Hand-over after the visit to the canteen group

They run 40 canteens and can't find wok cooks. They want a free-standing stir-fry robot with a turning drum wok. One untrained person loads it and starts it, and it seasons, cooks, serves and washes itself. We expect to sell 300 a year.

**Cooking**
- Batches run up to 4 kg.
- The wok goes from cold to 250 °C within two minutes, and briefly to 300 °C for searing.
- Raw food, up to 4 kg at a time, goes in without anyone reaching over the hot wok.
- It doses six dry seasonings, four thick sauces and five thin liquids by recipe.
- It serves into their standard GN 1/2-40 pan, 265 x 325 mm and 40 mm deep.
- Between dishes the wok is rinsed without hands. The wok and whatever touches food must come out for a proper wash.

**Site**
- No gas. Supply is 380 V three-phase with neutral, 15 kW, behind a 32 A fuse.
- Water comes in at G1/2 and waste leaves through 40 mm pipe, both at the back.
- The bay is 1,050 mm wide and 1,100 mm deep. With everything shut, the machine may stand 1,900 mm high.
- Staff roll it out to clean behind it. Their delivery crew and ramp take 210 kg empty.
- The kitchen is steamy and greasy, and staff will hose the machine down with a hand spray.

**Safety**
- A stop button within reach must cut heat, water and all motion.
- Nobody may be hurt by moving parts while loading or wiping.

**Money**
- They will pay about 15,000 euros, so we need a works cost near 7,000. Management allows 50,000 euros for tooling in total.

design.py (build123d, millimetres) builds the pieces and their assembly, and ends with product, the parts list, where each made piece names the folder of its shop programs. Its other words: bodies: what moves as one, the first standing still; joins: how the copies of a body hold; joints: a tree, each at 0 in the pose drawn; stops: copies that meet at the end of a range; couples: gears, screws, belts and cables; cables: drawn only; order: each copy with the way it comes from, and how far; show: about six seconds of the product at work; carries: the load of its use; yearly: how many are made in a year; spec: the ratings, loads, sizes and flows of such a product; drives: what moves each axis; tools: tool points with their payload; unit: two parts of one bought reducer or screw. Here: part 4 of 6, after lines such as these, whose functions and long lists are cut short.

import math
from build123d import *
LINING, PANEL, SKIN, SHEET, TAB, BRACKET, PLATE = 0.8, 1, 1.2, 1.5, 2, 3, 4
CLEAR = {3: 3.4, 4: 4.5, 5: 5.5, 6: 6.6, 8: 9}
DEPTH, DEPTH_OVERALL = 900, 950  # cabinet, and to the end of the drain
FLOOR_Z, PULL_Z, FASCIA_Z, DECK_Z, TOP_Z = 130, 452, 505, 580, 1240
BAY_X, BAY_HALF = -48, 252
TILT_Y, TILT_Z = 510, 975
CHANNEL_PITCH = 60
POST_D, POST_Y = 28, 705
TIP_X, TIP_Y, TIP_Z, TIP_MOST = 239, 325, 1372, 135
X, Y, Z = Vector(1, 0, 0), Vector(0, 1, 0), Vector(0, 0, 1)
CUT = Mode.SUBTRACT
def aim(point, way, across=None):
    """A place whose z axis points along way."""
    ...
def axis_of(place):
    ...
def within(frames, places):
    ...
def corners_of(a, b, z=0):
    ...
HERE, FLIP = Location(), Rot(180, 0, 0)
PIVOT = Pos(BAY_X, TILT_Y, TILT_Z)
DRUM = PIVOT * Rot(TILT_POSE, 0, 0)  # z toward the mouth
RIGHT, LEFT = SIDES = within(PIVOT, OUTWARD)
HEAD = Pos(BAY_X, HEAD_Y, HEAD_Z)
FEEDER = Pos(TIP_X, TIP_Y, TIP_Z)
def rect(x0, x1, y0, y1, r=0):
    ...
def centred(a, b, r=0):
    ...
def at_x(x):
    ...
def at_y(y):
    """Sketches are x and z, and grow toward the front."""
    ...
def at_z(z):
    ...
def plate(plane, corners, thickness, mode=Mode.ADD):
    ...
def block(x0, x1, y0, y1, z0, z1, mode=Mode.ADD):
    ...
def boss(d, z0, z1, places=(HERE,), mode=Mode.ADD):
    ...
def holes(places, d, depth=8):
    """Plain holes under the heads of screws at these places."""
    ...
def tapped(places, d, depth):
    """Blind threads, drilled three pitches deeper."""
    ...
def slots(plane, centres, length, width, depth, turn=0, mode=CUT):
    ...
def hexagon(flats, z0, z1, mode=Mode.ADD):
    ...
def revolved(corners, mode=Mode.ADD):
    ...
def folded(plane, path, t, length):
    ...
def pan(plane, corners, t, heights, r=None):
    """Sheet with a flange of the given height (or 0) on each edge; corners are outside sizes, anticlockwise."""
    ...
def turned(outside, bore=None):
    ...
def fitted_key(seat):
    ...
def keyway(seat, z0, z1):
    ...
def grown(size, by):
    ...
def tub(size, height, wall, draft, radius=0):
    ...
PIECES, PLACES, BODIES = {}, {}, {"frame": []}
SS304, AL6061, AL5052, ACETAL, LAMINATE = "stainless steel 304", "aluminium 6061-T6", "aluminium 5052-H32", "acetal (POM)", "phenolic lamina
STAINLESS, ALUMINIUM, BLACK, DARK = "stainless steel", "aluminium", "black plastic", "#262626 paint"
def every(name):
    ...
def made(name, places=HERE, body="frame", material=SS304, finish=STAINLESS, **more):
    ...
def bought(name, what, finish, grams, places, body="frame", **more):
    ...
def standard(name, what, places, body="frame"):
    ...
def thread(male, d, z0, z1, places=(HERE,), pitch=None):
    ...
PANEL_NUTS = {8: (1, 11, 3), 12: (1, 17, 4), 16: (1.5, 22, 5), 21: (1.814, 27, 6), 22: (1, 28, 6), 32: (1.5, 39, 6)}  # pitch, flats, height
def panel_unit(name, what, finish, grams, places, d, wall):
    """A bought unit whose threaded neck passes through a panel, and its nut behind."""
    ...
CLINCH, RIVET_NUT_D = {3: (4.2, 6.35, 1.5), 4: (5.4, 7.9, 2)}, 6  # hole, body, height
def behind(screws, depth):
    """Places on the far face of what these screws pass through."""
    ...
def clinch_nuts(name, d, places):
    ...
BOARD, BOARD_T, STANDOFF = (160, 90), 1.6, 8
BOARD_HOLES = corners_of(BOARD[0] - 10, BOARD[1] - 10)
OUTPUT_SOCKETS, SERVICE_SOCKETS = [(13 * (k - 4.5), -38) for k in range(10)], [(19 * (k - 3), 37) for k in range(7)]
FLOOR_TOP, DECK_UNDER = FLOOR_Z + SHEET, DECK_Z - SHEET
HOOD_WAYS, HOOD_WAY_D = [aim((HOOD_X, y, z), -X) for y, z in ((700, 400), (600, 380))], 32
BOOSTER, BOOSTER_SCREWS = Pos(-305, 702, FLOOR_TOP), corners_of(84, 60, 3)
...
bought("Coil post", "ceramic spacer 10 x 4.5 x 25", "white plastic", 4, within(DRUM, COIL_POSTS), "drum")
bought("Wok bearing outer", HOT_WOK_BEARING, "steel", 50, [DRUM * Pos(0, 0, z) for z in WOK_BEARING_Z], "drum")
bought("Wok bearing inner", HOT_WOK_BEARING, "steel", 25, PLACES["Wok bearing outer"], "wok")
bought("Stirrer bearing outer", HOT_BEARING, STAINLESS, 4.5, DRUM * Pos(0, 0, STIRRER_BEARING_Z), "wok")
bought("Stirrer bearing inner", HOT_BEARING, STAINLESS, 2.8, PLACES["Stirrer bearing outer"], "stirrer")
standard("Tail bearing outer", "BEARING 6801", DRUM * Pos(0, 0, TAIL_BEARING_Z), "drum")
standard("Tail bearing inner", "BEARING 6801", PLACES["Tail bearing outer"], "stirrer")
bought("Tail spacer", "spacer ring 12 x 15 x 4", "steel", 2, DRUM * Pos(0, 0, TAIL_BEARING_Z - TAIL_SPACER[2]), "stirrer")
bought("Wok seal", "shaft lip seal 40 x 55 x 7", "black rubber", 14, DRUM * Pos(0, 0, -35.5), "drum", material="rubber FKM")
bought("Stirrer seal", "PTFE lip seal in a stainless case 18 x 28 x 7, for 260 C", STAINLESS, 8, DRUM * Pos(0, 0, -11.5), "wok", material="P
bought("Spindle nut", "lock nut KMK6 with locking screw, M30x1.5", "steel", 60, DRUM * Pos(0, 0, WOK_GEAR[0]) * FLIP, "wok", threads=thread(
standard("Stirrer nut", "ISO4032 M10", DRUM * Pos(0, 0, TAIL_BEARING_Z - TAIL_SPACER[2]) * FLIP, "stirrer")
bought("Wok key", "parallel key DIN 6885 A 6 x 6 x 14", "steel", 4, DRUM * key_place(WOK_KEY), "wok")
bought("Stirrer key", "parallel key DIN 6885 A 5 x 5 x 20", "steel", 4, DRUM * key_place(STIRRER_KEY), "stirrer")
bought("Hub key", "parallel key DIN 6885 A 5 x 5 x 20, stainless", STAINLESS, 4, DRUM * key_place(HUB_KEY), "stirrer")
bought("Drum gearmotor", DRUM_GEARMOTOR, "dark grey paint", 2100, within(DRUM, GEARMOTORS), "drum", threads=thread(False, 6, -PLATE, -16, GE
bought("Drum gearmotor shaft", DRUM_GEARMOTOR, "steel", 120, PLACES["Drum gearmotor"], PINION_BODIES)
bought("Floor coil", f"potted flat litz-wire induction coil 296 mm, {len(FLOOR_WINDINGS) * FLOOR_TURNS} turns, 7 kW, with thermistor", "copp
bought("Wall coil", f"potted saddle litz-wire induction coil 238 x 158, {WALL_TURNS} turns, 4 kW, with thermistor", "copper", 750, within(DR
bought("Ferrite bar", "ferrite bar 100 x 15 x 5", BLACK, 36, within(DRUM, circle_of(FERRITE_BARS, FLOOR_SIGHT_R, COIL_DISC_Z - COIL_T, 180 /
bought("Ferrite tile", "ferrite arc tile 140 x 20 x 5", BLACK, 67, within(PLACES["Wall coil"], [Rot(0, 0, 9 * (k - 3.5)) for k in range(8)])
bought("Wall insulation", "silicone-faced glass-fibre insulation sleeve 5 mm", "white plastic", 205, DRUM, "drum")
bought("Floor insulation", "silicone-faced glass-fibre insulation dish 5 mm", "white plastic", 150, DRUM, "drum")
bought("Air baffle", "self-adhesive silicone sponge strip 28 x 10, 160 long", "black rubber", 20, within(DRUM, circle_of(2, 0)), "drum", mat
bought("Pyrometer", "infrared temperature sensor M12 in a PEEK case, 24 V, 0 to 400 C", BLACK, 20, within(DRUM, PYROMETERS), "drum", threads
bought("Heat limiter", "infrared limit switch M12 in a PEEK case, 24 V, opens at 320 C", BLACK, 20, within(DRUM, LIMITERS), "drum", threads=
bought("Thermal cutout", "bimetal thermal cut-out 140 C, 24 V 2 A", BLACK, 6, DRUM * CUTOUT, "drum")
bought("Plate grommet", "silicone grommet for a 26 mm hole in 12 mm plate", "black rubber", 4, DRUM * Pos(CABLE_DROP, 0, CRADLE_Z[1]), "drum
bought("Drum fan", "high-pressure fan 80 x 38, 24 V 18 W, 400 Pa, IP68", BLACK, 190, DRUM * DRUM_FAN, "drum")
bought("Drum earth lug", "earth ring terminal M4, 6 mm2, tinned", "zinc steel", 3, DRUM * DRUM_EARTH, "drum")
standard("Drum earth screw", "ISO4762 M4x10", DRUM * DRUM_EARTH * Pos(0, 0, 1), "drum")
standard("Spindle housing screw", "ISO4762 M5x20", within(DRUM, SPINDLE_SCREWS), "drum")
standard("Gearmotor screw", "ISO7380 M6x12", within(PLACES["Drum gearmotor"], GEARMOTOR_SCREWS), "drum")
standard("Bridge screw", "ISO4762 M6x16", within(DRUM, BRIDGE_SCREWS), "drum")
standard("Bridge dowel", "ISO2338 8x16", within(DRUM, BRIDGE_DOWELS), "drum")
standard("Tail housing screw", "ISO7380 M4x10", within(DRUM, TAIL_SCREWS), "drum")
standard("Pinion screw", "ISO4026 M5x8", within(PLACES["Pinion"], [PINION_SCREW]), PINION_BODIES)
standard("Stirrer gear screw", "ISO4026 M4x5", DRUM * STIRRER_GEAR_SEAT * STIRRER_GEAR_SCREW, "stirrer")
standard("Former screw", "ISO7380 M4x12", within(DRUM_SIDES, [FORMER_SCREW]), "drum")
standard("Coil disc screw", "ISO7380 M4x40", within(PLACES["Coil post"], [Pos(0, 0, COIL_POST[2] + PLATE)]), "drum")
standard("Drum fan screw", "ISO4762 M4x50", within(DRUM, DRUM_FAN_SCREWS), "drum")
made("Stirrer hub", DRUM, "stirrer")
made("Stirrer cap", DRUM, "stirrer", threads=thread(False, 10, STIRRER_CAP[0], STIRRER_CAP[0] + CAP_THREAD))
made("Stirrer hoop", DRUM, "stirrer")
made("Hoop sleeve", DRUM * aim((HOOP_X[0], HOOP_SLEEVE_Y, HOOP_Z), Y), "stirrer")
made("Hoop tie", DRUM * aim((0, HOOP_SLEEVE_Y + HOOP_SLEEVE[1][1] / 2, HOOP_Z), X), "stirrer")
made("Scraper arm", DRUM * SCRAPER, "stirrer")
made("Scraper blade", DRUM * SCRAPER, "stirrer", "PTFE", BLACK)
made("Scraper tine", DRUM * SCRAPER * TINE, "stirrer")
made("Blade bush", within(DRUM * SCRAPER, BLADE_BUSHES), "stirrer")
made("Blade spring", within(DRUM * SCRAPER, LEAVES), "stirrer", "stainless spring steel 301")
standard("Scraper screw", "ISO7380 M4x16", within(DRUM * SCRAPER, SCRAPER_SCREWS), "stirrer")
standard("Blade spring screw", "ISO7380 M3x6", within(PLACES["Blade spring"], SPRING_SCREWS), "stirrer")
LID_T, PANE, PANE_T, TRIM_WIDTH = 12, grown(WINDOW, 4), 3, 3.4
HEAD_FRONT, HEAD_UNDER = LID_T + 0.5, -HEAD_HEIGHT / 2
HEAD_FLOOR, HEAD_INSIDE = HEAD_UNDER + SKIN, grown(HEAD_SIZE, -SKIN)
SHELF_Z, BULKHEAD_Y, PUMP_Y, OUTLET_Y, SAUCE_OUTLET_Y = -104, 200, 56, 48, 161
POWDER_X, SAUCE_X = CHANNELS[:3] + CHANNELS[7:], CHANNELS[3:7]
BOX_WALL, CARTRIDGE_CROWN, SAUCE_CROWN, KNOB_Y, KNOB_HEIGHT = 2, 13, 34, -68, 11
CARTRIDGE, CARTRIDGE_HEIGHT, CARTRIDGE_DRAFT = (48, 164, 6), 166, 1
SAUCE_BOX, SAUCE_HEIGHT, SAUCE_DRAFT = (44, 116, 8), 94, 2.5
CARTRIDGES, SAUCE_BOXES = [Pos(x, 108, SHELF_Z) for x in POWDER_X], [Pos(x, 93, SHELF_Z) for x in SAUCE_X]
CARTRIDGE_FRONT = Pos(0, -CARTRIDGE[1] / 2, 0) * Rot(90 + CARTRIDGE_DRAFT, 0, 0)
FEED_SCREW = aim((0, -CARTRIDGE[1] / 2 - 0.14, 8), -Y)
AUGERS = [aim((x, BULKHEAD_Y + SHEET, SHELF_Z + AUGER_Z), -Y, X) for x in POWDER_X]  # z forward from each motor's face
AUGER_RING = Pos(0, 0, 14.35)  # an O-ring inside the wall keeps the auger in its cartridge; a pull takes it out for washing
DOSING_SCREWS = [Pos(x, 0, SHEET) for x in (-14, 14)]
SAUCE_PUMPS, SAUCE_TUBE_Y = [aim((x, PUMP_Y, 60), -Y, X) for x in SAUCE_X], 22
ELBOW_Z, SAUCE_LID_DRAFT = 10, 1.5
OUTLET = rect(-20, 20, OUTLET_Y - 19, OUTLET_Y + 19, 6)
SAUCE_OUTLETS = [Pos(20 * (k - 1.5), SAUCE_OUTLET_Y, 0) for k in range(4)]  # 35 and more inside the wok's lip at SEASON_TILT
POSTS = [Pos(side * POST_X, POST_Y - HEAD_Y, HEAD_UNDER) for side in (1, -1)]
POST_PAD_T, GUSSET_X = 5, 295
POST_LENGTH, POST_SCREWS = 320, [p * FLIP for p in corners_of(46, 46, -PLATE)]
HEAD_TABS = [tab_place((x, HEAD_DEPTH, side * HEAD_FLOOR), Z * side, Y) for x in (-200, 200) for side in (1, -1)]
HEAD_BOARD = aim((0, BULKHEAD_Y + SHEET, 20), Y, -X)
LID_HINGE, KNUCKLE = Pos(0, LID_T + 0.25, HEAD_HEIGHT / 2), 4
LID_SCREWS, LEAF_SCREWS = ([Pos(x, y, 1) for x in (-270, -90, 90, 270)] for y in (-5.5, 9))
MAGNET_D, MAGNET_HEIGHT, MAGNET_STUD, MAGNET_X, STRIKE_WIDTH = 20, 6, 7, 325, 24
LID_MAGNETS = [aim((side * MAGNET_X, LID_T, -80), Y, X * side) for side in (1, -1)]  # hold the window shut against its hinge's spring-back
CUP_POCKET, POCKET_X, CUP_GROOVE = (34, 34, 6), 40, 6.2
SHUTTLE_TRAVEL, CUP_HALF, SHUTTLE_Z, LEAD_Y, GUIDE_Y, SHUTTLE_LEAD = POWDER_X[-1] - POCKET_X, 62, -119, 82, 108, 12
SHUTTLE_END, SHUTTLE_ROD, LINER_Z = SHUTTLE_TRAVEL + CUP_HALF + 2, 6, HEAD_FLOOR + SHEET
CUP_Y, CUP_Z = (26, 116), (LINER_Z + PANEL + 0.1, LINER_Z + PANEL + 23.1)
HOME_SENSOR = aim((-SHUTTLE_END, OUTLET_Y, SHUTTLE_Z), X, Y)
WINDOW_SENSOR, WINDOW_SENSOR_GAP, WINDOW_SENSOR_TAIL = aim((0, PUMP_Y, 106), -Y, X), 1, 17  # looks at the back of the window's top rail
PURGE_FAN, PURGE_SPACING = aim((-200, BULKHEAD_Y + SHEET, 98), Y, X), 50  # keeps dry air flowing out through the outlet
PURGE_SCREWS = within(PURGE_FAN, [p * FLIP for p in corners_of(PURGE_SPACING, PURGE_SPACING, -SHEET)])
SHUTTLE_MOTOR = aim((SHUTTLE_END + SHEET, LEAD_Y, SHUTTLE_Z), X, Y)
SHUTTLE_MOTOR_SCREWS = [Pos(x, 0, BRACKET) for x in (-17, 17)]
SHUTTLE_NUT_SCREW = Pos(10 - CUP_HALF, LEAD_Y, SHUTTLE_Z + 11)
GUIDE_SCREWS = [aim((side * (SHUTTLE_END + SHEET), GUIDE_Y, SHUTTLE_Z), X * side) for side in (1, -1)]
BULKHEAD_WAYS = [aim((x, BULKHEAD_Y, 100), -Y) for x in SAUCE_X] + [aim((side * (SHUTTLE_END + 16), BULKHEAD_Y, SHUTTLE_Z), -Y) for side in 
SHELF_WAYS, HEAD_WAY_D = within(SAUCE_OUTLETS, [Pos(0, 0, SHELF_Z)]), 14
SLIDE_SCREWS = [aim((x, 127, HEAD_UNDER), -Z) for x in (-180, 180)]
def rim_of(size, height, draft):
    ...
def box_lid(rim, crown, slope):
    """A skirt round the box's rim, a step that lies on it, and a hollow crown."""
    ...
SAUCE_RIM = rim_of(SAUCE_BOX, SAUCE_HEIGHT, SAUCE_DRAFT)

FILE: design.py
ELBOW = Pos(0, -SAUCE_RIM[1] / 2 - 0.4, BOX_WALL) * Rot(-SAUCE_LID_DRAFT, 0, 0) * aim((0, 0, ELBOW_Z - BOX_WALL), -Y, X)


def make_sauce_lid(holed=True):
    with BuildPart() as part:
        box_lid(SAUCE_RIM, SAUCE_CROWN, SAUCE_LID_DRAFT)
        if holed:
            holes([ELBOW], 8.3, 5)
    return part.part


def make_sauce_elbow():
    out = (SAUCE_BOXES[0] * ELBOW).position.Y - SAUCE_TUBE_Y
    with BuildPart() as part:
        boss(8, -10, 0)
        plate(Plane.XY, centred(17, 14, 2), 3)
        boss(10, 3, out + 5)
        boss(7, 0, 16, [aim((0, 0, out), Y)])
    return part.part


def make_sauce_pump():
    out = PUMP_Y - SAUCE_TUBE_Y
    with BuildPart() as part:
        pump_case((52, 58), (40, 23), (28, 58), PUMP_SCREWS)
        boss(12, 3, out + 6, [Pos(0, 16, 0)])
        boss(8, 0, 22, [aim((0, 16, out), -Y)])
        boss(6, -10, 0, [Pos(0, -22, 0)])
    return part.part


def make_shuttle_slide():
    end, top = SHUTTLE_END + SHEET, SHELF_Z - SHEET - 1
    with BuildPart() as part:
        folded(at_y(136), [(-end, top), (-end, HEAD_FLOOR), (end, HEAD_FLOOR), (end, top)], SHEET, 111)
        plate(at_z(HEAD_FLOOR), OUTLET, SHEET, CUT)
        boss(8, -end, end, [aim((0, LEAD_Y, SHUTTLE_Z), X)], CUT)
        holes(GUIDE_SCREWS, CLEAR[3])
        holes([HOME_SENSOR], 8.3)
        holes(SLIDE_SCREWS + within(SHUTTLE_MOTOR, SHUTTLE_MOTOR_SCREWS), CLINCH[3][0])
    return part.part


def make_slide_liner():
    """All powder lies on it. It draws out forward for washing; the shut window keeps it in."""
    with BuildPart() as part:
        plate(at_z(LINER_Z), rect(2 - SHUTTLE_END, SHUTTLE_END - 2, CUP_Y[0] - 1, 123, 3), PANEL)
        folded(at_x(-40), [(HEAD_FRONT, LINER_Z + 12), (HEAD_FRONT, LINER_Z), (CUP_Y[0], LINER_Z)], PANEL, 80)
        plate(Plane((0, OUTLET_Y, LINER_Z)), centred(*grown(CUP_POCKET, 0.5)), PANEL, CUT)
    return part.part


def make_home_sensor():
    with BuildPart() as part:
        boss(8, -20, 0)
        boss(11, 0, 1.2)
    return part.part


def make_window_sensor():
    """Drawn with its front nut, which sets the gap, as one piece"""
    with BuildPart() as part:
        boss(8, -WINDOW_SENSOR_TAIL, PUMP_Y - LID_T - WINDOW_SENSOR_GAP)
        hexagon(PANEL_NUTS[8][1], 0, PANEL_NUTS[8][2])
    return part.part


def make_shuttle_cup():
    """Each bottomless pocket fills under the cartridges on its side and empties over the outlet. Parked, the land between them shuts the outlet."""
    with BuildPart() as part:
        block(-CUP_HALF, CUP_HALF, *CUP_Y, *CUP_Z)
        for side in (1, -1):
            plate(Plane((side * POCKET_X, OUTLET_Y, CUP_Z[0])), centred(*CUP_POCKET), CUP_Z[1] - CUP_Z[0], CUT)
        boss(12, -CUP_HALF, CUP_HALF, [aim((0, LEAD_Y, SHUTTLE_Z), X)], CUT)
        holes([SHUTTLE_NUT_SCREW], 3)
        block(-CUP_HALF, CUP_HALF, GUIDE_Y - CUP_GROOVE / 2, CUP_Y[1], SHUTTLE_Z - CUP_GROOVE / 2, SHUTTLE_Z + CUP_GROOVE / 2, CUT)
    return part.part


def make_shuttle_rod():
    with BuildPart() as part:
        boss(SHUTTLE_ROD, -SHUTTLE_END, SHUTTLE_END)
        tapped([Pos(0, 0, SHUTTLE_END), Pos(0, 0, -SHUTTLE_END) * FLIP], 3, 8)
    return part.part


def make_shuttle_motor():
    with BuildPart() as part:
        boss(25, 0, 24)
        slots(Plane.XY, [(0, 0)], 42, 9, BRACKET, mode=Mode.ADD)
        boss(6.1, 0, 16, mode=CUT)
        holes(SHUTTLE_MOTOR_SCREWS, CLEAR[3])
    return part.part


def make_shuttle_spindle():
    with BuildPart() as part:
        boss(6, -2 * SHUTTLE_END - 6, 15.9)
    return part.part


FRONT = aim((0, 0, 0), -Y, X)
AUGER_BODIES = [f"auger {k + 1}" for k in range(len(AUGERS))]
PIANO_HINGE, DOSING_MOTOR = "continuous friction torque hinge 600 mm, 5 N m", "planetary gear motor 36 mm, 24 V 8 W, 50:1, 0.6 N m, hexagon shaft"
SHUTTLE_DRIVE = "unipolar stepper motor 24 V 5 W with lead screw 6 x 12 and nut"
SMOKE = "#6f7273 plastic"
made("Post", within(HEAD, within(POSTS, [Pos(0, 0, -PLATE - POST_LENGTH)])))
made("Post flange", within(HEAD, POSTS))
made("Post pad", within(HEAD, POSTS))
made("Head shell", HEAD, finish=DARK)
made("Outlet lip", HEAD, finish=DARK)
made("Head bulkhead", HEAD)
made("Head shelf", HEAD, finish=DARK)
made("Head gusset", [HEAD * Pos(side * GUSSET_X, 0, 0) for side in (1, -1)])
made("Box guide", [HEAD * Pos(side * k * CHANNEL_PITCH, 0, 0) for side in (1, -1) for k in range(2, 6)], finish=DARK)
made("Pump bracket", HEAD, finish=DARK)
made("Head back", HEAD, finish=DARK)
made("Window frame", HEAD * FRONT, "window", AL6061, "#2b2625 paint")
made("Window pane", HEAD * FRONT, "window", "acrylic", "clear")
made("Window trim", HEAD * FRONT, "window")
made("Window strike", within(within(HEAD, LID_MAGNETS), [Pos(0, 0, MAGNET_HEIGHT)]), material="stainless steel 430")
made("Cartridge", within(HEAD, CARTRIDGES), material="copolyester", finish=SMOKE)

made("Cartridge lid", within(PLACES["Cartridge"], [Pos(0, 0, CARTRIDGE_HEIGHT)]), material="copolyester", finish=SMOKE)
made("Label frame", within(PLACES["Cartridge"], [CARTRIDGE_FRONT * Pos(0, 132, 0)]))
made("Feed block", PLACES["Cartridge"], material=ACETAL, finish="white plastic")
made("Auger hub", within(HEAD, AUGERS), AUGER_BODIES)
made("Auger", within(HEAD, AUGERS), AUGER_BODIES)
made("Auger core", within(HEAD, AUGERS), AUGER_BODIES)
bought("Auger ring", "O-ring 13 x 2, food-grade silicone", "white plastic", 0.2, within(PLACES["Auger hub"], [AUGER_RING]), AUGER_BODIES, material="silicone")
made("Sauce box", within(HEAD, SAUCE_BOXES), material="PP", finish="#b4b5b0 plastic")
made("Sauce lid", within(PLACES["Sauce box"], [Pos(0, 0, SAUCE_HEIGHT)]), material="copolyester", finish=SMOKE)
made("Shuttle slide", HEAD)
made("Slide liner", HEAD)
made("Shuttle cup", HEAD, "shuttle", ACETAL, "white plastic")
made("Shuttle rod", HEAD * aim((0, GUIDE_Y, SHUTTLE_Z), X))
bought("Hinge fixed leaf", PIANO_HINGE, STAINLESS, 110, HEAD * LID_HINGE)
bought("Hinge moving leaf", PIANO_HINGE, STAINLESS, 70, HEAD * LID_HINGE, "window")
bought("Window magnet", "ferrite pot magnet 20 x 6 with stud M3 x 7, 30 N", STAINLESS, 11, within(HEAD, LID_MAGNETS), "window", threads=thread(True, 3, 0, -MAGNET_STUD))
bought("Dosing motor", DOSING_MOTOR, "steel", 210, within(HEAD, AUGERS), threads=thread(False, 3, -SHEET, -8, DOSING_SCREWS))
bought("Dosing shaft", DOSING_MOTOR, "steel", 8, within(HEAD, AUGERS), AUGER_BODIES)
bought("Sauce pump", "peristaltic pump 24 V 6 W, 150 ml/min", "#c9c9c9 plastic", 170, within(HEAD, SAUCE_PUMPS))
panel_unit("Sauce elbow", "bulkhead push-in elbow for 6 mm tube", "white plastic", 3, within(PLACES["Sauce lid"], [ELBOW]), 8, 1.85)
bought("Shuttle motor", SHUTTLE_DRIVE, "steel", 60, HEAD * SHUTTLE_MOTOR)
bought("Shuttle spindle", SHUTTLE_DRIVE, STAINLESS, 115, HEAD * SHUTTLE_MOTOR, "shuttle spindle")
bought("Shuttle nut", SHUTTLE_DRIVE, BLACK, 3, HEAD * aim((-CUP_HALF, LEAD_Y, SHUTTLE_Z), X), "shuttle")
panel_unit("Home sensor", "capacitive proximity sensor M8, 24 V", BLACK, 8, HEAD * HOME_SENSOR, 8, SHEET)
panel_unit("Window sensor", "inductive proximity sensor M8 x 60, 24 V, 2 mm range on any metal", BLACK, 15, HEAD * WINDOW_SENSOR, 8, SHEET)
bought("Purge fan", "fan 60 x 25, 24 V 2 W, with filter pad and M4 inserts", BLACK, 60, HEAD * PURGE_FAN, threads=thread(False, 4, 0, 25, corners_of(PURGE_SPACING, PURGE_SPACING)))
standard("Purge fan screw", "ISO7380 M4x10", within(HEAD, PURGE_SCREWS))
bought("Head grommet", "rubber grommet for a 14 mm hole", "black rubber", 1, within(HEAD, BULKHEAD_WAYS + SHELF_WAYS), material="rubber EPDM")
standard("Post screw", "ISO7380 M5x12", within(PLACES["Post flange"], POST_SCREWS))
standard("Head back screw", "ISO7380 M4x6", within(within(HEAD, HEAD_TABS), [Pos(0, 0, SKIN)]))
standard("Window screw", "ISO7380 M3x6", within(HEAD * LID_HINGE, LID_SCREWS), "window")
standard("Leaf screw", "TAPPING 2.9x6.5", within(HEAD * LID_HINGE, LEAF_SCREWS))
standard("Feed block screw", "TAPPING 2.9x9.5", within(PLACES["Cartridge"], [FEED_SCREW]))
standard("Dosing motor screw", "ISO7380 M3x6", within(PLACES["Dosing motor"], DOSING_SCREWS))
standard("Sauce pump screw", "ISO7380 M3x6", within(PLACES["Sauce pump"], PUMP_SCREWS))
standard("Shuttle motor screw", "ISO7380 M3x6", within(HEAD * SHUTTLE_MOTOR, SHUTTLE_MOTOR_SCREWS))
standard("Shuttle rod screw", "ISO7380 M3x8", within(HEAD, GUIDE_SCREWS))
standard("Shuttle slide screw", "ISO7380 M3x5", within(HEAD, SLIDE_SCREWS))
standard("Shuttle nut screw", "ISO4026 M3x5", HEAD * SHUTTLE_NUT_SCREW, "shuttle")
bought("Shuttle bush", "flanged polymer bush 6 x 8 x 2", BLACK, 1, HEAD * aim((-SHUTTLE_END, LEAD_Y, SHUTTLE_Z), X), material=ACETAL)
bought("Box stop", "self-adhesive silicone strip 12 x 10, 600 long", "black rubber", 80, HEAD, "window", material="silicone")
clinch_nuts("Slide clinch nut", 3, behind(PLACES["Shuttle motor screw"], BRACKET + SHEET) + behind(PLACES["Shuttle slide screw"], SKIN + SHEET))
clinch_nuts("Pump clinch nut", 3, behind(PLACES["Sauce pump screw"], 3 + SHEET))
clinch_nuts("Bulkhead clinch nut", 3, behind(within(HEAD * HEAD_BOARD, BOARD_HOLES), SHEET))

# ---------------------------------------------------------------- ingredient feeder, from the tipping axis
TOWER_HALF, TOWER_TOP, STEP_Z, STEP_X = 33, 32, -68, 202
FEEDER_Y, FEEDER_ROUND = (-120, 325), 12
SOLE_Z = TOP_Z - TIP_Z
FEEDER_FOOT = SOLE_Z + SHEET
FEEDER_WAY, FEEDER_WAY_D = Pos(TIP_X + 6, TIP_Y + 130, TOP_Z + SHEET), 24
LINK_T, LINK_SLOT, LINK_HEAD_R = 6, 8, 29  # the slot admits no finger, and the link's round head closes it at every angle
LINK_KEY, LINK_SCREW, TIP_HUB, TIP_HUB_BORE = (14, 5, 14, 13), aim((0, -15, 8), -Y), [0, (30, 16)], [0, (14.03, 16)]
TIP_BUFFER = aim((TOWER_HALF, -63, -8), X, Y)
TIP_MOTOR, TIP_BUSH = aim((0, 24, 0), -Y, X), aim((0, -LINK_T / 2 - 1.5, 0), Y, X)
TIP_MOTOR_SCREWS = [Pos(x, y, -36) * FLIP for x in (-21, 21) for y in (18, -44)]
TOWER_TABS = [tab_place((0, y, TOWER_TOP - SHEET), way, Z) for y, way in ((FEEDER_Y[0] + SHEET, Y), (FEEDER_Y[1] - SHEET, -Y))]
LEAN, CARRIER_T = 4, 5
UPRIGHT = Pos(82, 0, -37) * Rot(0, LEAN, 0)  # the foot of the bracket's web
BIN_TRAY, TRAY_SIZE, TRAY_HEIGHT, TRAY_DRAFT, BIN_WALL = Pos(174, 0, -52), (147, 199, 14), 40, 3.5, 2.5
BIN_SIZE, BIN_HEIGHT, BIN_DRAFT, BIN_RIM, BIN_FOOT = (139, 191, 16), 216, 6, 9, 3
BIN = BIN_TRAY * Pos(0, 0, BIN_WALL + BIN_FOOT)
BIN_TRAY_SCREWS = corners_of(70, 80, BIN_WALL)
LATCH_Y = -35
KEEPER = Pos(-BIN_SIZE[0] / 2, LATCH_Y, 0) * Rot(0, -BIN_DRAFT, 0) * aim((0, 0, 116), -X, -Y)  # on the bin's wall
KEEPER_RIVETS, KEEPER_TOP = [Pos(x, 0, SHEET) for x in (-13, 13)], 12
LATCH = UPRIGHT * aim((-BRACKET, LATCH_Y, 70), -X, -Y)
LATCH_SCREWS = [Pos(0, y, 3) for y in (-10, 8)]


def feeder_plan(inset, left):
    r = FEEDER_ROUND + SHEET - inset
    return [(left, FEEDER_Y[0] + inset), (STEP_X - inset, FEEDER_Y[0] + inset, r), (STEP_X - inset, FEEDER_Y[1] - inset, r), (left, FEEDER_Y[1] - inset)]


def make_feeder_sole():
    with BuildPart() as part:
        plate(at_z(SOLE_Z), feeder_plan(0, -TOWER_HALF), SHEET)
        holes([FEEDER.inverse() * FEEDER_WAY], FEEDER_WAY_D)
        plate(at_z(SOLE_Z), rect(45, 135, FEEDER_Y[0] + 30, FEEDER_Y[1] - 30, 10), SHEET, CUT)
    return part.part


def make_feeder_wall():
    with BuildPart() as part:
        folded(at_z(FEEDER_FOOT), [(*c[:2], FEEDER_ROUND) for c in feeder_plan(0, -TOWER_HALF)], SHEET, TOWER_TOP - FEEDER_FOOT)
        block(TOWER_HALF, STEP_X, *FEEDER_Y, STEP_Z, TOWER_TOP, CUT)
    return part.part


def make_feeder_deck():
    inner, under = TOWER_HALF - SHEET, STEP_Z - SHEET
    with BuildPart() as part:
        folded(at_y(FEEDER_Y[1] - SHEET), [(inner, TOWER_TOP - SHEET), (inner, under), (inner + 20, under)], SHEET, FEEDER_Y[1] - FEEDER_Y[0] - 2 * SHEET)
        plate(at_z(under), feeder_plan(SHEET, inner + 20), SHEET)
        slots(at_x(inner), [(0, TOWER_TOP)], 140, LINK_SLOT, SHEET, 90)
        holes([TIP_BUFFER], 8.3)
    return part.part


def make_tower_cover():
    with BuildPart() as part:
        folded(at_y(FEEDER_Y[1] - SHEET - 0.3), [(TOWER_HALF, TOWER_TOP), (-TOWER_HALF, TOWER_TOP), (-TOWER_HALF, FEEDER_FOOT + 0.3)], SHEET, FEEDER_Y[1] - FEEDER_Y[0] - 2 * SHEET - 0.6)
        block(-TOWER_HALF, TOWER_HALF, -LINK_SLOT / 2, LINK_SLOT / 2, -16, TOWER_TOP, CUT)
        holes(within(TOWER_TABS, [Pos(0, 0, SHEET)]), CLEAR[4])
    return part.part


def make_feeder_side_box():
    with BuildPart() as part:
        pan(Plane((STEP_X + 31, 0, 0), -Y, -X), rect(-260, -55, FEEDER_FOOT, STEP_Z), SKIN, [31] * 4)
    return part.part


def tower_web(y):
    plate(at_y(y), rect(SHEET + 1 - TOWER_HALF, TOWER_HALF - SHEET, FEEDER_FOOT, TOWER_TOP - 5), PLATE)


def make_tip_motor_web():
    with BuildPart() as part:
        tower_web(TIP_MOTOR.position.Y)
        boss(24.2, 0, PLATE, [TIP_MOTOR], CUT)
        holes(within(TIP_MOTOR, TIP_MOTOR_SCREWS), 4, 42)
    return part.part


def make_tip_bush_web():
    with BuildPart() as part:
        tower_web(TIP_BUSH.position.Y)
        holes([TIP_BUSH], 16)
    return part.part


def make_tip_gearmotor():
    with BuildPart() as part:
        plate(at_z(-36), rect(-28, 28, -52, 26, 6), 36)
        boss(24, 0, 3)
        boss(35, 52, 122, [aim((0, 0, -18), -Y)])
        boss(14.1, -30, 3, mode=CUT)
        holes(TIP_MOTOR_SCREWS, CLEAR[4], 36)
    return part.part


def make_tip_shaft():
    with BuildPart() as part:
        turned([-29.9, (14, 36)])
        fitted_key(LINK_KEY)
    return part.part


def make_tip_link():
    foot, head = ((UPRIGHT * Pos(-BRACKET, 0, z)).position for z in (10, 74))
    with BuildPart() as part:
        plate(at_y(LINK_T / 2), [(-19, -19, 18), (30, -19, 10), (45, foot.Z, 10), (foot.X, foot.Z), (head.X, head.Z), (36, head.Z, 3), (30, 19, 6), (-19, 19, 18)], LINK_T)
        boss(2 * LINK_HEAD_R, -LINK_T / 2, LINK_T / 2, [FRONT])
        boss(LINK_KEY[0] + 0.3, -LINK_T, LINK_T, [FRONT], CUT)
    return part.part


def make_tip_hub():
    with BuildPart() as part:
        turned(TIP_HUB, TIP_HUB_BORE)
        keyway(LINK_KEY, TIP_HUB[0], TIP_HUB[1][1])
        holes([LINK_SCREW], 4, 10)
    return part.part


def make_tip_buffer():
    with BuildPart() as part:
        boss(8, -10, 0)
        hexagon(13, 0, 5)
        revolved([(0, 5), (4, 5), (4, 9), (10, 9), (10, 16, 2), (0, 16)])
    return part.part


def make_tip_bracket():
    with BuildPart() as part:
        folded(Plane.XY, [(-34, -65), (0, -65), (0, 65), (-34, 65)], BRACKET, 90)
        holes(within(UPRIGHT.inverse() * LATCH, LATCH_SCREWS), 3)
    return part.part

def make_tray_carrier():
    under = BIN_TRAY.position.Z - CARRIER_T
    top, heel = (UPRIGHT * Pos(0, 0, 55)).position, UPRIGHT.position.X + (under - UPRIGHT.position.Z) * math.tan(math.radians(LEAN))
    with BuildPart() as part:
        folded(at_y(55), [(top.X, top.Z), (heel, under), (BIN_TRAY.position.X + 50, under)], CARRIER_T, 110)
        holes(within(BIN_TRAY, BIN_TRAY_SCREWS), 4)
        holes([BIN_TRAY], 10)  # under the tray's drain
    return part.part


def make_bin_tray(holed=True):
    with BuildPart() as part:
        tub(TRAY_SIZE, TRAY_HEIGHT, BIN_WALL, TRAY_DRAFT, 1.5)
        if holed:
            holes(BIN_TRAY_SCREWS, CLEAR[4])
            holes([Pos(0, 0, BIN_WALL)], 8)  # drain
    return part.part


def make_ingredient_bin(holed=True):
    rim = rim_of(BIN_SIZE, BIN_HEIGHT, BIN_DRAFT)
    with BuildPart() as part:
        plate(at_z(BIN_HEIGHT - BIN_WALL), centred(*grown(rim, BIN_RIM)), BIN_WALL)
        for x in (-55, 55):  # runners
            plate(at_y(80), [(x - 0.5, -BIN_FOOT), (x + 0.5, -BIN_FOOT), (x + 1.1, 0), (x - 1.1, 0)], 160)
        revolved([(0, -BIN_FOOT), (2.1, -BIN_FOOT), (2.7, 0), (0, 0)])
        tub(BIN_SIZE, BIN_HEIGHT, BIN_WALL, BIN_DRAFT, 8)
        if holed:
            holes(within(KEEPER, KEEPER_RIVETS), 3.1)
    return part.part


def make_bin_keeper():
    with BuildPart() as part:
        folded(at_x(-20), [(-7, 0), (KEEPER_TOP, 0), (KEEPER_TOP, 10)], SHEET, 40)
        holes(KEEPER_RIVETS, 3.1)
    return part.part


def make_keeper_rivet():
    grip, head = SHEET + BIN_WALL, [(0, 1.8), (0.85, 1.67), (1.6, 1.3), (2.2, 0.74), (2.63, 0), (1.5, 0)]
    with BuildPart() as part:
        revolved(head + [(r, -grip - z) for r, z in head[::-1]])
    return part.part


def make_bin_latch():
    hook = LATCH.inverse() * BIN * KEEPER
    with BuildPart() as part:
        plate(Plane.XY, rect(-8, 8, -17, 22, 2), 3)
        plate(at_x(-6), [(15, 0), (22, 0), (30, 10), (52, 13), (73, 21, 2), (70, 31, 2), (40, 22), (15, 14)], 12)
        plate(Plane(hook).offset(4), rect(-5, 5, KEEPER_TOP, KEEPER_TOP + 4), 16)
        boss(6, -9, 9, [aim((0, 24, 10), X), aim((0, 50, 19), X)])
        holes(LATCH_SCREWS, CLEAR[3])
    return part.part


# The driver lowers the bin through its last 20 degrees at a crawl, with its current limited to 4 N m: 50 N at the carrier's heel.
TIP_GEARMOTOR = "self-locking worm gear motor 24 V 50 W, 300:1, 16 N m, with encoder and limit switches"
made("Feeder sole", FEEDER)
made("Feeder wall", FEEDER)
made("Feeder deck", FEEDER)
made("Tower cover", FEEDER)
made("Feeder side box", FEEDER)
made("Tip motor web", FEEDER)
made("Tip bush web", FEEDER)
made("Tip link", FEEDER, "bin")
made("Tip hub", FEEDER * aim((0, LINK_T / 2, 0), Y, X), "bin")
made("Tip bracket", FEEDER * UPRIGHT, "bin")
made("Tray carrier", FEEDER, "bin")
made("Bin tray", FEEDER * BIN_TRAY, "bin", "PP", "#d3d3cd plastic")
made("Ingredient bin", FEEDER * BIN, "bin", "PP", "#d3d3cd plastic")
made("Bin keeper", FEEDER * BIN * KEEPER, "bin")
made("Cover tab", COLUMN_TABS + within(FEEDER, TOWER_TABS) + within(HEAD, HEAD_TABS) + ARM_TABS)
bought("Tip gearmotor", TIP_GEARMOTOR, "dark grey paint", 800, FEEDER * TIP_MOTOR)
bought("Tip shaft", TIP_GEARMOTOR, "steel", 80, FEEDER * TIP_MOTOR, "bin")
bought("Tip bush", "flanged polymer bush 14 x 16 x 4", BLACK, 1, FEEDER * TIP_BUSH, material=ACETAL)
bought("Feeder grommet", "rubber grommet for a 24 mm hole", "black rubber", 2, FEEDER_WAY, material="rubber EPDM")
bought("Bin latch", "over-centre toggle clip, stainless, 300 N", "chrome", 60, FEEDER * LATCH, "bin")  # opened by hand to lift the bin out; drawn shut as one piece
standard("Tip motor screw", "ISO4762 M4x40", within(FEEDER * TIP_MOTOR, TIP_MOTOR_SCREWS))
standard("Link screw", "ISO4026 M4x8", within(PLACES["Tip hub"], [LINK_SCREW]), "bin")
panel_unit("Tip buffer", "adjustable stop screw M8 with rubber-faced head", "chrome", 20, FEEDER * TIP_BUFFER, 8, SHEET)
standard("Bin tray screw", "ISO7380 M4x8", within(FEEDER * BIN_TRAY, BIN_TRAY_SCREWS), "bin")
standard("Latch screw", "ISO7380 M3x6", within(FEEDER * LATCH, LATCH_SCREWS), "bin")
standard("Keeper rivet", "RIVET 3x4", within(PLACES["Bin keeper"], KEEPER_RIVETS), "bin")
standard("Tower cover screw", "ISO7380 M4x6", within(within(FEEDER, TOWER_TABS), [Pos(0, 0, SHEET)]))

# ---------------------------------------------------------------- boards
BOARD_SEATS = [CONTROLLER, HEAD * HEAD_BOARD, CABINET_BOARD]
made("Controller board", CONTROLLER * Pos(0, 0, STANDOFF), material="FR4", finish="green plastic")
made("Dosing board", within(BOARD_SEATS[1:], [Pos(0, 0, STANDOFF)]), material="FR4", finish="green plastic")
bought("Standoff", "hexagon standoff M3 x 8, male and female", "brass", 2, within(BOARD_SEATS, BOARD_HOLES), threads=thread(True, 3, 0, -5) + thread(False, 3, STANDOFF, 2))
standard("Board screw", "ISO7380 M3x6", within(PLACES["Standoff"], [Pos(0, 0, STANDOFF + BOARD_T)]))

# ---------------------------------------------------------------- cables, tubes and hoses
RUBBER, SIGNAL, LITZ, EARTH, SILICONE, WATER = "black rubber", "grey plastic", "orange plastic", "green plastic", "white plastic", "blue plastic"


def route(body, corners, d):
    """Points along straight runs, with a bend of four diameters' radius at each corner."""
    points = [Vector(c) for k, c in enumerate(corners) if k == 0 or (Vector(c) - Vector(corners[k - 1])).length > 1]
    ways = [(b - a).normalized() for a, b in zip(points, points[1:])]
    through = [[body, points[0], ways[0]]]
    for k in range(1, len(ways)):
        room = [(points[j + 1] - points[j]).length * (0.95 if j in (0, len(ways) - 1) else 0.49) for j in (k - 1, k)]
        reach = min(4 * d * math.tan(math.radians(ways[k - 1].get_angle(ways[k])) / 2), *room)
        through += [[body, points[k] - ways[k - 1] * reach, ways[k - 1]], [body, points[k] + ways[k] * reach, ways[k]]]
    return through + [[body, points[-1], ways[-1]]]


def cable(d, finish, start, *rest):
    """start and the last of rest are leads: an end, and a point straight out from it."""
    return {"d": d, "finish": finish, "through": route("frame", [*start, *rest[:-1], *rest[-1][::-1]], d)}


def point(frame, x=0, y=0, z=0):
    return (frame * Pos(x, y, z)).position


def lead(end, way):
    return [Vector(end), Vector(end) + way]


def terminal(name, k, side, to):
    """Terminal k (-3, -1, 1 or 3) on one shoulder of a rail module, or one end of a breaker; its lead runs out to this height in the cabinet, or this x in the column."""
    width, length, height = {**BREAKERS, **SWITCHGEAR, **DRIVERS}[name][1]
    end = point(PLACES[name][0], width * k / 8, *((side * length / 2, 34) if name in BREAKERS else (side * (length / 2 - 8), height - 12)))
    return lead(end, X * (to - end.X) if name in DRIVERS else Z * (to - end.Z))


def socket(board, at, reach):
    return lead(point(BOARD_SEATS[board], *at, STANDOFF + BOARD_T), axis_of(BOARD_SEATS[board]) * reach)


def up_right_column(d, finish, below, y, *rest):
    """From the cabinet through the deck; rest are further corners and the upper lead."""
    top = Vector(rest[0][1] if len(rest) == 1 else rest[0])
    return cable(d, finish, below, (RISER_X, y, below[-1].Z), (RISER_X, y, top.Z), *rest)


def through_hood(way, dy, dz):
    """Two points in line with a grommet of the bay hood, from the electrical bay outward."""
    return [HOOD_WAYS[way].position + Vector(x, dy, dz) for x in (22, -22)]


def into_drum(d, finish, outside, side, offset, inside):
    """Down through the loop clip, round the hanging loop and along a trunnion's liner; offset is the cable's place in the bundle.
    It is laid untwisted at half tilt: 108 degrees each way on 650 and more of free length, under 170 a metre."""
    _, dy, dz = point(DRUM, 0, *offset) - PIVOT.position
    x, y, (low, high) = LOOP_X[side < 0] + side * dz, LOOP_CLIPS[0].position.Y + LOOP_CLIP_RISE - dy, LOOP_Z
    if side < 0:
        inner, outer = through_hood(0, dy, -dz)
        outside = [*outside, inner, (x + 10, outer.Y, outer.Z), (x + 10, outer.Y, DECK_Z + 20), (x, outer.Y, high + dy)]
    else:
        outside = [*outside, (x, outside[-1].Y, high + dy)]
    fixed = [*outside, (x, y, high + dy), (x, y, low + dy), (x, TILT_Y + dy, low + dy), (x, TILT_Y + dy, low + 50)]
    hanging = route("frame", [(x, TILT_Y + dy, TILT_Z - 60), (x, TILT_Y + dy, TILT_Z + dz), (x - side * 26, TILT_Y + dy, TILT_Z + dz)], 0.8 * d)
    moving = [point(DRUM, *c) for c in [(side * 200, *offset), (side * (CABLE_DROP - offset[1]), *offset), *inside]]
    return {"d": d, "finish": finish, "through": route("frame", fixed, d) + hanging[:-1] + route("drum", moving, d)}


def in_drum(d, finish, *corners):
    return {"d": d, "finish": finish, "through": route("drum", [point(DRUM, *c) for c in corners], d)}


def polar(r, angle, z):
    return (r * math.cos(math.radians(angle)), r * math.sin(math.radians(angle)), z)


def round_former(r, first, last, z):
    """Corners of a run round the outside of the coil former."""
    count = math.ceil(abs(last - first) / 18)
    return [polar(r, first + (last - first) * k / count, z) for k in range(count + 1)]


def into_head(d, finish, start, y, at):
    end, x = socket(1, at, 60), BAY_X + POST_X
    return cable(d, finish, start, (start[-1].X, start[-1].Y, 1040), (x, y, 1040), (x, y, 1452), (60, y, 1452), (60, end[1].Y, end[1].Z), end)


RISER_X = 352
POWER_IN, BUS_IN, BUS_OUT, AUXILIARY, *INPUTS = SERVICE_SOCKETS
GENERATOR_TOP, VALVE_OUT = GENERATOR * Pos(0, -70, GENERATOR_SIZE[2]), [point(WATER_INLET, x, 0, 74) for x in (-9, 9)]
TAP_BACK, BOOSTER_OUT = lead(point(TAP, z=-16), axis_of(TAP) * -70), point(BOOSTER, -50, 58, 42)

CABLES = [
    # mains
    cable(18, RUBBER, lead(point(MAINS_GLAND, z=DEPTH_OVERALL - DEPTH), -Y * 150), (330, 800, 328), lead(point(PLACES["Mains terminals"][0], 13, 0, 50), Z * 120)),
    cable(4, EARTH, terminal("Mains terminals", 3, 1, 235), lead(point(EARTH_STUD, 0, -14, 6), Z * 70)),
    cable(4, EARTH, terminal("Mains terminals", 1, 1, 226), (310, 662, 226), (-205, 662, 226), (-205, 780, 195), lead(point(FRAME_EARTH, 0, -14, 6), Z * 32)),
    into_drum(4, EARTH, [*terminal("Mains terminals", -3, 1, 250), (294, 650, 310), (294, 740, 335), (0, 740, 335)], -1, (0, 0),
              [polar(157, 203, -12), polar(206, 203, -8), polar(202, 225, -8), point(DRUM_EARTH, 0, -14, 6)]),
    cable(14, RUBBER, terminal("Mains terminals", -1, -1, 270), terminal("Main switch", -1, -1, 270)),
    cable(14, RUBBER, terminal("Main switch", 3, 1, 475), terminal("Breaker", -1, 1, 475)),
    cable(14, RUBBER, terminal("Breaker", -3, -1, 292), terminal("Mains filter", 3, -1, 292)),
    cable(14, RUBBER, terminal("Mains filter", 3, 1, 300), terminal("Heat contactor", -1, -1, 300)),
    cable(14, RUBBER, terminal("Heat contactor", 1, 1, 362), lead(point(GENERATOR_TOP, 0, 20), Z * 64)),
    cable(9, RUBBER, terminal("Mains filter", -3, 1, 277), terminal("Control breaker", -1, -1, 277)),
    cable(5, RUBBER, terminal("Control breaker", 3, 1, 440), terminal("Motor supply", 1, -1, 440)),
    cable(5, RUBBER, terminal("Control breaker", -3, 1, 440), terminal("Logic supply", 3, -1, 440)),
    # stop circuit
    cable(4, SIGNAL, terminal("Logic supply", -1, -1, 295), terminal("Safety relay", 3, -1, 295)),
    cable(3, SIGNAL, terminal("Safety relay", 1, -1, 348), terminal("Heat contactor", -3, -1, 348)),
    cable(3, SIGNAL, terminal("Safety relay", -1, -1, 354), terminal("Motor contactor", -3, -1, 354)),
    cable(5, SIGNAL, terminal("Safety relay", -3, 1, 380), *through_hood(1, 8, 0), (-360, 645, 380), (-360, 645, 606), (-376, 560, 606), (-376, 300, 606), lead(point(STOP, z=-45), axis_of(STOP) * -90)),
    up_right_column(4, SIGNAL, terminal("Safety relay", 1, 1, 404), 628, socket(0, INPUTS[2], 121)),
    up_right_column(3, SIGNAL, terminal("Safety relay", 3, 1, 410), 635, socket(0, OUTPUT_SOCKETS[1], 121)),
    into_drum(3, SIGNAL, [*terminal("Safety relay", -1, 1, 416), (RISER_X + 7, 680, 416), Vector(RISER_X + 7, 680, 690)], 1, (-4, -5), [(171, -4, -75), polar(128, -22.5, -75), point(LIMITERS[0], 8, 0, 13)]),
    in_drum(3, SIGNAL, point(LIMITERS[0], 8, 0, 16), polar(124, -22.5, -78), (159, 0, -80), (159, 0, -42), point(CUTOUT, z=-13.5)),
    in_drum(3, SIGNAL, point(CUTOUT, z=-13.5), polar(176, 332, -38), polar(176, 315, -38), polar(168, 270, -38), polar(198, 270, -38), point(LIMITERS[1], 8, 0, 8)),
    cable(3, SIGNAL, terminal("Safety relay", -3, -1, 286), terminal("Dosing relay", -3, 1, 286)),
    cable(5, RUBBER, terminal("Logic supply", -1, 1, 304), terminal("Dosing relay", 3, -1, 304)),
    cable(5, RUBBER, terminal("Dosing relay", -1, 1, 250), terminal("Pump relay", 3, -1, 250)),
    # 48 V
    cable(8, RUBBER, terminal("Motor supply", 3, 1, 345), terminal("Motor contactor", 1, -1, 345)),
    up_right_column(7, RUBBER, terminal("Motor contactor", 3, 1, 364), 745, (RISER_X, 745, 1005), lead(point(RIGHT * SERVO, 42, 0, -132), Z * 38)),
    up_right_column(6, RUBBER, terminal("Motor contactor", 1, 1, 373), 650, terminal("Spin driver", 1, -1, RISER_X)),
    up_right_column(6, RUBBER, terminal("Motor contactor", -1, 1, 381), 712, terminal("Stirrer driver", 3, -1, RISER_X)),
    into_drum(6, RUBBER, terminal("Spin driver", -1, 1, 336), 1, (4.5, 2), [(164, 4.5, -100), (132, 126, -150), (73, 126, -170)]),
    into_drum(6, RUBBER, terminal("Stirrer driver", -1, 1, 366), 1, (-4.5, 2), [(164, -4.5, -100), (132, -126, -150), (-17, -126, -170)]),
    # 24 V
    up_right_column(5, RUBBER, terminal("Logic supply", 3, 1, 389), 735, socket(0, POWER_IN, 110)),
    up_right_column(5, RUBBER, terminal("Dosing relay", 3, 1, 396), 753, terminal("Feeder driver", 3, -1, RISER_X)),
    into_head(5, RUBBER, [*terminal("Dosing relay", 1, 1, 422), Vector(335, 700, 422)], POST_Y - 4, POWER_IN),
    cable(5, RUBBER, terminal("Dosing relay", -3, -1, 362), (57, 500, 362), socket(2, POWER_IN, 50)),
    cable(5, RUBBER, terminal("Feeder driver", 1, 1, 340), (340, 802, 1150), (TIP_X + 6, FEEDER_WAY.position.Y, 1150), point(FEEDER_WAY, z=35), [point(FEEDER * TIP_MOTOR, 0, -95, -35.5)]),
    into_drum(3, RUBBER, socket(0, OUTPUT_SOCKETS[0], 140), 1, (4, -5), [(171, 4, -80), (130, 148, -80), point(DRUM_FAN, 40, 0, 18)]),
    cable(3, RUBBER, socket(0, OUTPUT_SOCKETS[2], 70), (301, 830, 772), (301, 830, 960), lead(point(COLUMN_FAN, 26, -36, 25), -Y * 44)),
    # signals
    into_drum(3, SIGNAL, socket(0, INPUTS[0], 140), 1, (0, -6), [(172, 0, -75), polar(128, 22.5, -75), point(PYROMETERS[0], 8, 0, 13)]),
    into_drum(3, SIGNAL, socket(0, INPUTS[1], 149), 1, (0, -2.5), [polar(165, 335, -8), polar(202, 335, -8), *round_former(202, 335, 274, 30), polar(202, 274, 150), point(PYROMETERS[1], 8, 0, 12)]),
    cable(5, SIGNAL, socket(0, AUXILIARY, 130), (361, 300, 846), lead(point(TOUCHSCREEN, 60, -60, -SCREEN_BACK), axis_of(TOUCHSCREEN) * -50)),
    cable(3, SIGNAL, lead(point(TOUCHSCREEN, -60, -90, -SCREEN_BACK), axis_of(TOUCHSCREEN) * -40), lead(point(START, -4, 0, -30), axis_of(START) * -40)),
    cable(4, SIGNAL, lead(point(RIGHT * SERVO, 42, 8, -116), Z * 120), (300, 380, 1074), lead(point(START, 4, 0, -30), axis_of(START) * -80)),
    cable(3, RUBBER, lead(point(ANTENNA, z=-12), X * 50), lead(point(TOUCHSCREEN, -60, 90, -SCREEN_BACK), axis_of(TOUCHSCREEN) * -50)),
    cable(4, SIGNAL, socket(0, BUS_IN, 92), terminal("Spin driver", 3, 1, 323)),
    cable(3, SIGNAL, terminal("Spin driver", 1, 1, 328), terminal("Stirrer driver", 1, 1, 328)),
    cable(3, SIGNAL, terminal("Stirrer driver", 3, 1, 324), terminal("Feeder driver", -1, 1, 324)),
    cable(4, SIGNAL, terminal("Feeder driver", 3, 1, 330), (330, 812, 992), lead(point(RIGHT * SERVO, 42, 0, -120), Z * 25)),
    into_head(4, SIGNAL, socket(0, BUS_OUT, 98), POST_Y + 4, BUS_IN),
    up_right_column(4, SIGNAL, lead(point(GENERATOR_TOP, 90), Z * 50), 724, terminal("Spin driver", -3, -1, 336)),
    cable(4, SIGNAL, lead(point(GENERATOR_TOP, 60), Z * 60), (38, 505, 358), socket(2, BUS_IN, 55)),
    *[cable(3, SIGNAL, socket(2, INPUTS[k], 65), (-60, 506, 388), *through_hood(1, 4 * k - 2, 8), (-330, 650 + 8 * k, 388), (-330, 650 + 8 * k, 700), (-346, 640 + 8 * k, 740),
            (-346, end.Y, 760), (-346, end.Y, 820), lead(end, -Z * 130)) for k, end in enumerate(point(place, 19, 0, 2) for place in PLACES["Limit switch"])],
    cable(3, SIGNAL, socket(2, INPUTS[2], 65), (-66, 506, 383), *through_hood(1, -8, 3), (-285, 592, 383), (-285, 850, 260), [point(WATER_INLET, 16, 0, 49)]),
    cable(3, SIGNAL, socket(1, INPUTS[0], 72), point(HEAD, -SHUTTLE_END - 16, 274, 57), point(HEAD, -SHUTTLE_END - 16, 240, SHUTTLE_Z), [point(HEAD * HOME_SENSOR, 4, 0, -16)]),
    cable(3, SIGNAL, socket(1, INPUTS[1], 52), point(HEAD, SAUCE_X[1], 263, 103), point(HEAD, SAUCE_X[1], 150, 103), lead(point(HEAD * WINDOW_SENSOR, z=-WINDOW_SENSOR_TAIL), Y * 30)),
    cable(3, RUBBER, socket(1, POWER_IN, 28), lead(point(HEAD * PURGE_FAN, 30, 0, 14), X * 30)),
    # dosing motors, pumps, valve and fans
    *[cable(3, RUBBER, socket(1, OUTPUT_SOCKETS[9 - k], 66), lead(point(place, z=-62), Y * 14)) for k, place in zip((0, 1, 2, 7, 8, 9), PLACES["Dosing motor"])],
    *[cable(3, RUBBER, socket(1, OUTPUT_SOCKETS[6 - k], 35), point(HEAD, x, 246, 100), point(HEAD, x, 165, 100), lead(point(place, z=-58), Y * 18))
      for k, (x, place) in enumerate(zip(SAUCE_X, PLACES["Sauce pump"]))],
    cable(4, RUBBER, socket(1, AUXILIARY, 45), point(HEAD, SHUTTLE_END + 16, 256, 57), lead(point(HEAD * SHUTTLE_MOTOR, 12.5, 0, 14.5), Y * 162)),
    *[cable(3, RUBBER, socket(2, OUTPUT_SOCKETS[7 - k], 72), lead(point(place, z=-66), Y * 17)) for k, place in enumerate(LIQUID_PUMPS)],
    *[cable(3, RUBBER, socket(2, at, 60), (90 - 14 * k, 501, 428), lead(point(fan, 54 * (2 * k - 1), 44, 25), -Y * 60)) for k, (at, fan) in enumerate(zip(OUTPUT_SOCKETS, CABINET_FANS))],
    cable(3, RUBBER, socket(2, OUTPUT_SOCKETS[2], 62), (-138, 503, 222), (-138, 503, 262), terminal("Pump relay", -1, -1, 262)),
    cable(5, RUBBER, terminal("Pump relay", -1, 1, 372), *through_hood(1, 0, -8), (-320, 580, 372), (-320, 580, FLOOR_TOP + 42), [point(BOOSTER, -15, -80, 42)]),
    *[cable(3, RUBBER, socket(2, at, 52), (-120, 493, 340 + 3 * side), *through_hood(1, -1 - 2 * side, 0), (-292, 600 - 2 * side, 380), lead(point(WATER_INLET, 0, 36 * side, 51), -Y * 120))
      for at, side in zip(OUTPUT_SOCKETS[8:], (1, -1))],
    # oil, stock, soy sauce, starch and water; sauces
    *[cable(6, SILICONE, lead((x, 230, FLOOR_TOP + 6), Z * 262), lead(point(pump, 0, 10, 45), -Y * 40)) for x, pump in zip(LIQUID_X, LIQUID_PUMPS)],
    *[cable(6, SILICONE, lead(point(pump, 0, 40, 13), Z * (28 + 8 * k)), *[(-352, nozzle.position.Y, z) for z in (458 + 8 * k, 1300)], lead(point(nozzle, z=LIQUID_NOZZLE[0]), axis_of(nozzle) * -22))
      for k, (pump, nozzle) in enumerate(zip(LIQUID_PUMPS, NOZZLES))],
    *[cable(6, SILICONE, [point(HEAD, x, SAUCE_TUBE_Y, 16)], [point(HEAD, x, SAUCE_TUBE_Y, 54)]) for x in SAUCE_X],
    *[cable(6, SILICONE, lead(point(elbow, z=-10), Y * 50), [point(box, z=BOX_WALL + 4)]) for elbow, box in zip(PLACES["Sauce elbow"], PLACES["Sauce box"])],
    *[cable(6, SILICONE, lead(point(pump, 0, -22, -10), Y * (SAUCE_OUTLET_Y - PUMP_Y)), lead(point(HEAD * outlet, z=HEAD_UNDER - BRACKET), Z * 60)) for pump, outlet in zip(PLACES["Sauce pump"], SAUCE_OUTLETS)],
    # wash water
    cable(8, WATER, lead(VALVE_OUT[0], -Y * 45), (-343, 780, 630), (-343, 380, 630), TAP_BACK),
    cable(4, WATER, lead(TAP_BACK[0], axis_of(TAP) * -40), lead(point(GAUGE, z=-22), axis_of(GAUGE) * -40)),
    cable(8, WATER, lead(VALVE_OUT[1], -Y * 65), (-226, 760, 260), lead(point(BOOSTER, 50, 58, 42), X * 29)),
    cable(8, WATER, lead(BOOSTER_OUT, -X * 32), (-387, 760, 470), (-280, 715, 470), lead(point(JET, z=-14), -Z * 27)),
    cable(6, WATER, lead(BOOSTER_OUT, -X * 22), (-377, 775, 300), (-343, 795, 520), (-343, 795, 651), lead(point(RINSE, z=-14), -X * 29)),
    cable(11, RUBBER, lead(point(TAP * TAP_NOSE, z=-42), -Z * 45), (CONTROLS_X, -24, 604), (CONTROLS_X, -36, 424), (-409, 0, 424), (-412, 110, 760), lead(point(GUN, z=-160), -Z * 120)),
    # induction coils
    *[into_drum(7, LITZ, lead(point(GENERATOR_TOP, -120 + 2 * z, 12), Z * (100 + z)), -1, (4, z), [(z - CABLE_DROP, 4, COIL_DISC_Z - 1)]) for z in (4, -4)],
    into_drum(7, LITZ, lead(point(GENERATOR_TOP, -90, 12), Z * 112), -1, (-4, 4), [polar(163, 206, -6), polar(208, 206, -5), polar(206, 208, 45), polar(195, 216, 72)]),
    into_drum(7, LITZ, lead(point(GENERATOR_TOP, -74, 12), Z * 120), -1, (-4, -4), [polar(156, 205, -12), *round_former(210, 205, 306, -12), polar(204, 306, 40), polar(195, 306, 72)]),
    in_drum(7, LITZ, *[polar(196, a, 150) for a in (263, 270, 277)]),
    into_drum(3, SIGNAL, lead(point(GENERATOR_TOP, -140), Z * 92), -1, (8, 0), [(-CABLE_DROP, 9, COIL_DISC_Z)]),
    into_drum(3, SIGNAL, lead(point(GENERATOR_TOP, -100), Z * 86), -1, (-8, 0), [polar(168, 207.5, -8), polar(198, 207.5, -8), polar(194, 225, 50), polar(194, 225, 71)]),
]


# ---------------------------------------------------------------- joins and order of assembly
def copies(*names):
    return [copy for name in names for copy in (every(name) if name in PLACES else [name])]


def some(name, first, last):
    return every(name)[first - 1:last]


def join(how, pieces, bases):
    """Each copy of pieces to its share of the copies of bases."""
    pieces, bases = (copies(*([n] if isinstance(n, str) else n)) for n in (pieces, bases))
    return [[piece, bases[k * len(bases) // len(pieces)], how] for k, piece in enumerate(pieces)]


def place_of(copy):
    name, _, number = copy.rpartition("-")
    return PLACES[name][int(number) - 1]


def put(names, *moves):
    """One step; the moves lead from the piece's place outward."""
    step = {"put": copies(*([names] if isinstance(names, str) else names))}
    if len(moves) == 1:
        step.update({"from": moves[0].normalized(), "travel": round(moves[0].length)})
    elif moves:
        step["path"] = list(moves)
    return [step]


def fit(names, lift=45, *then):
    """Screws, nuts and fittings go in along their own axes, one step for each direction."""
    ways = {}
    for copy in copies(*([names] if isinstance(names, str) else names)):
        ways.setdefault(tuple(round(v, 5) + 0.0 for v in axis_of(place_of(copy))), []).append(copy)
    return [step for way, group in ways.items() for step in put(group, Vector(way) * lift, *then)]


def bench(name, steps, *moves):
    """A group that is built aside and then put in."""
    return [{"group": name, "steps": steps}, *put("@" + name, *moves)]


def with_nuts(sheet, nuts, *moves):
    return bench(sheet.lower(), [*put(sheet), *fit(nuts, 8)], *moves)


MOUTH, DRUM_UP = axis_of(DRUM), Plane(DRUM).y_dir

JOINS = [
    # TIG welds of the cabinet; the floor is stitched to its sills and rails, 20 in every 100
    *join("weld", ["Leg", "Side sill", "Front rail-1", "Rear rail-1", "Castor pad", "Partition", "Bay hood"], "Cabinet floor"), *join("weld", ["Partition", "Deck rail-3"], "Bay hood"),
    *[[f"{rail}-{k}", f"Leg-{k + end}", "weld"] for rail in ("Side sill", "Deck rail", "Cabinet side") for k in (1, 2) for end in (0, 2)],
    *[[f"{rail}-{k}", f"Leg-{leg + end}", "weld"] for rail, leg in (("Front rail", 1), ("Rear rail", 3)) for k in (1, 2) for end in (0, 1)],
    *join("weld", some("Deck rail", 3, 4), "Front rail-2"), *join("weld", some("Deck rail", 3, 4), "Rear rail-2"),
    *join("weld", ["Deck rail", "Fascia", "Basin", "Deck upstand"], "Deck"), *join("weld", "Drain pipe", "Basin"),
    *join("weld", "Upper hinge tab", some("Leg", 1, 2)), *join("weld", "Fascia clip", "Fascia"), *join("weld", "Clip bar", "Fascia clip"),
    *join("weld", ["Rack wire", "Rack foot"], "Dish rack"), *join("weld", "Drain plate rib", "Drain plate"),
    *join("weld", "Door liner", ["Right door", "Left door"]), *join("weld", "Hinge rod", "Door liner"),
    # TIG welds of the columns, nozzle arm and feeder
    *join("weld", ["Right wall", "Left wall", "Right band", "Left band", "Column frame", "Splash wall"], "Deck"),
    *join("weld", ["Right band", "Column frame-1", "Right pilaster", "Post-1", "Splash wall", "Mouth guide", "Control plate"], "Right wall"),
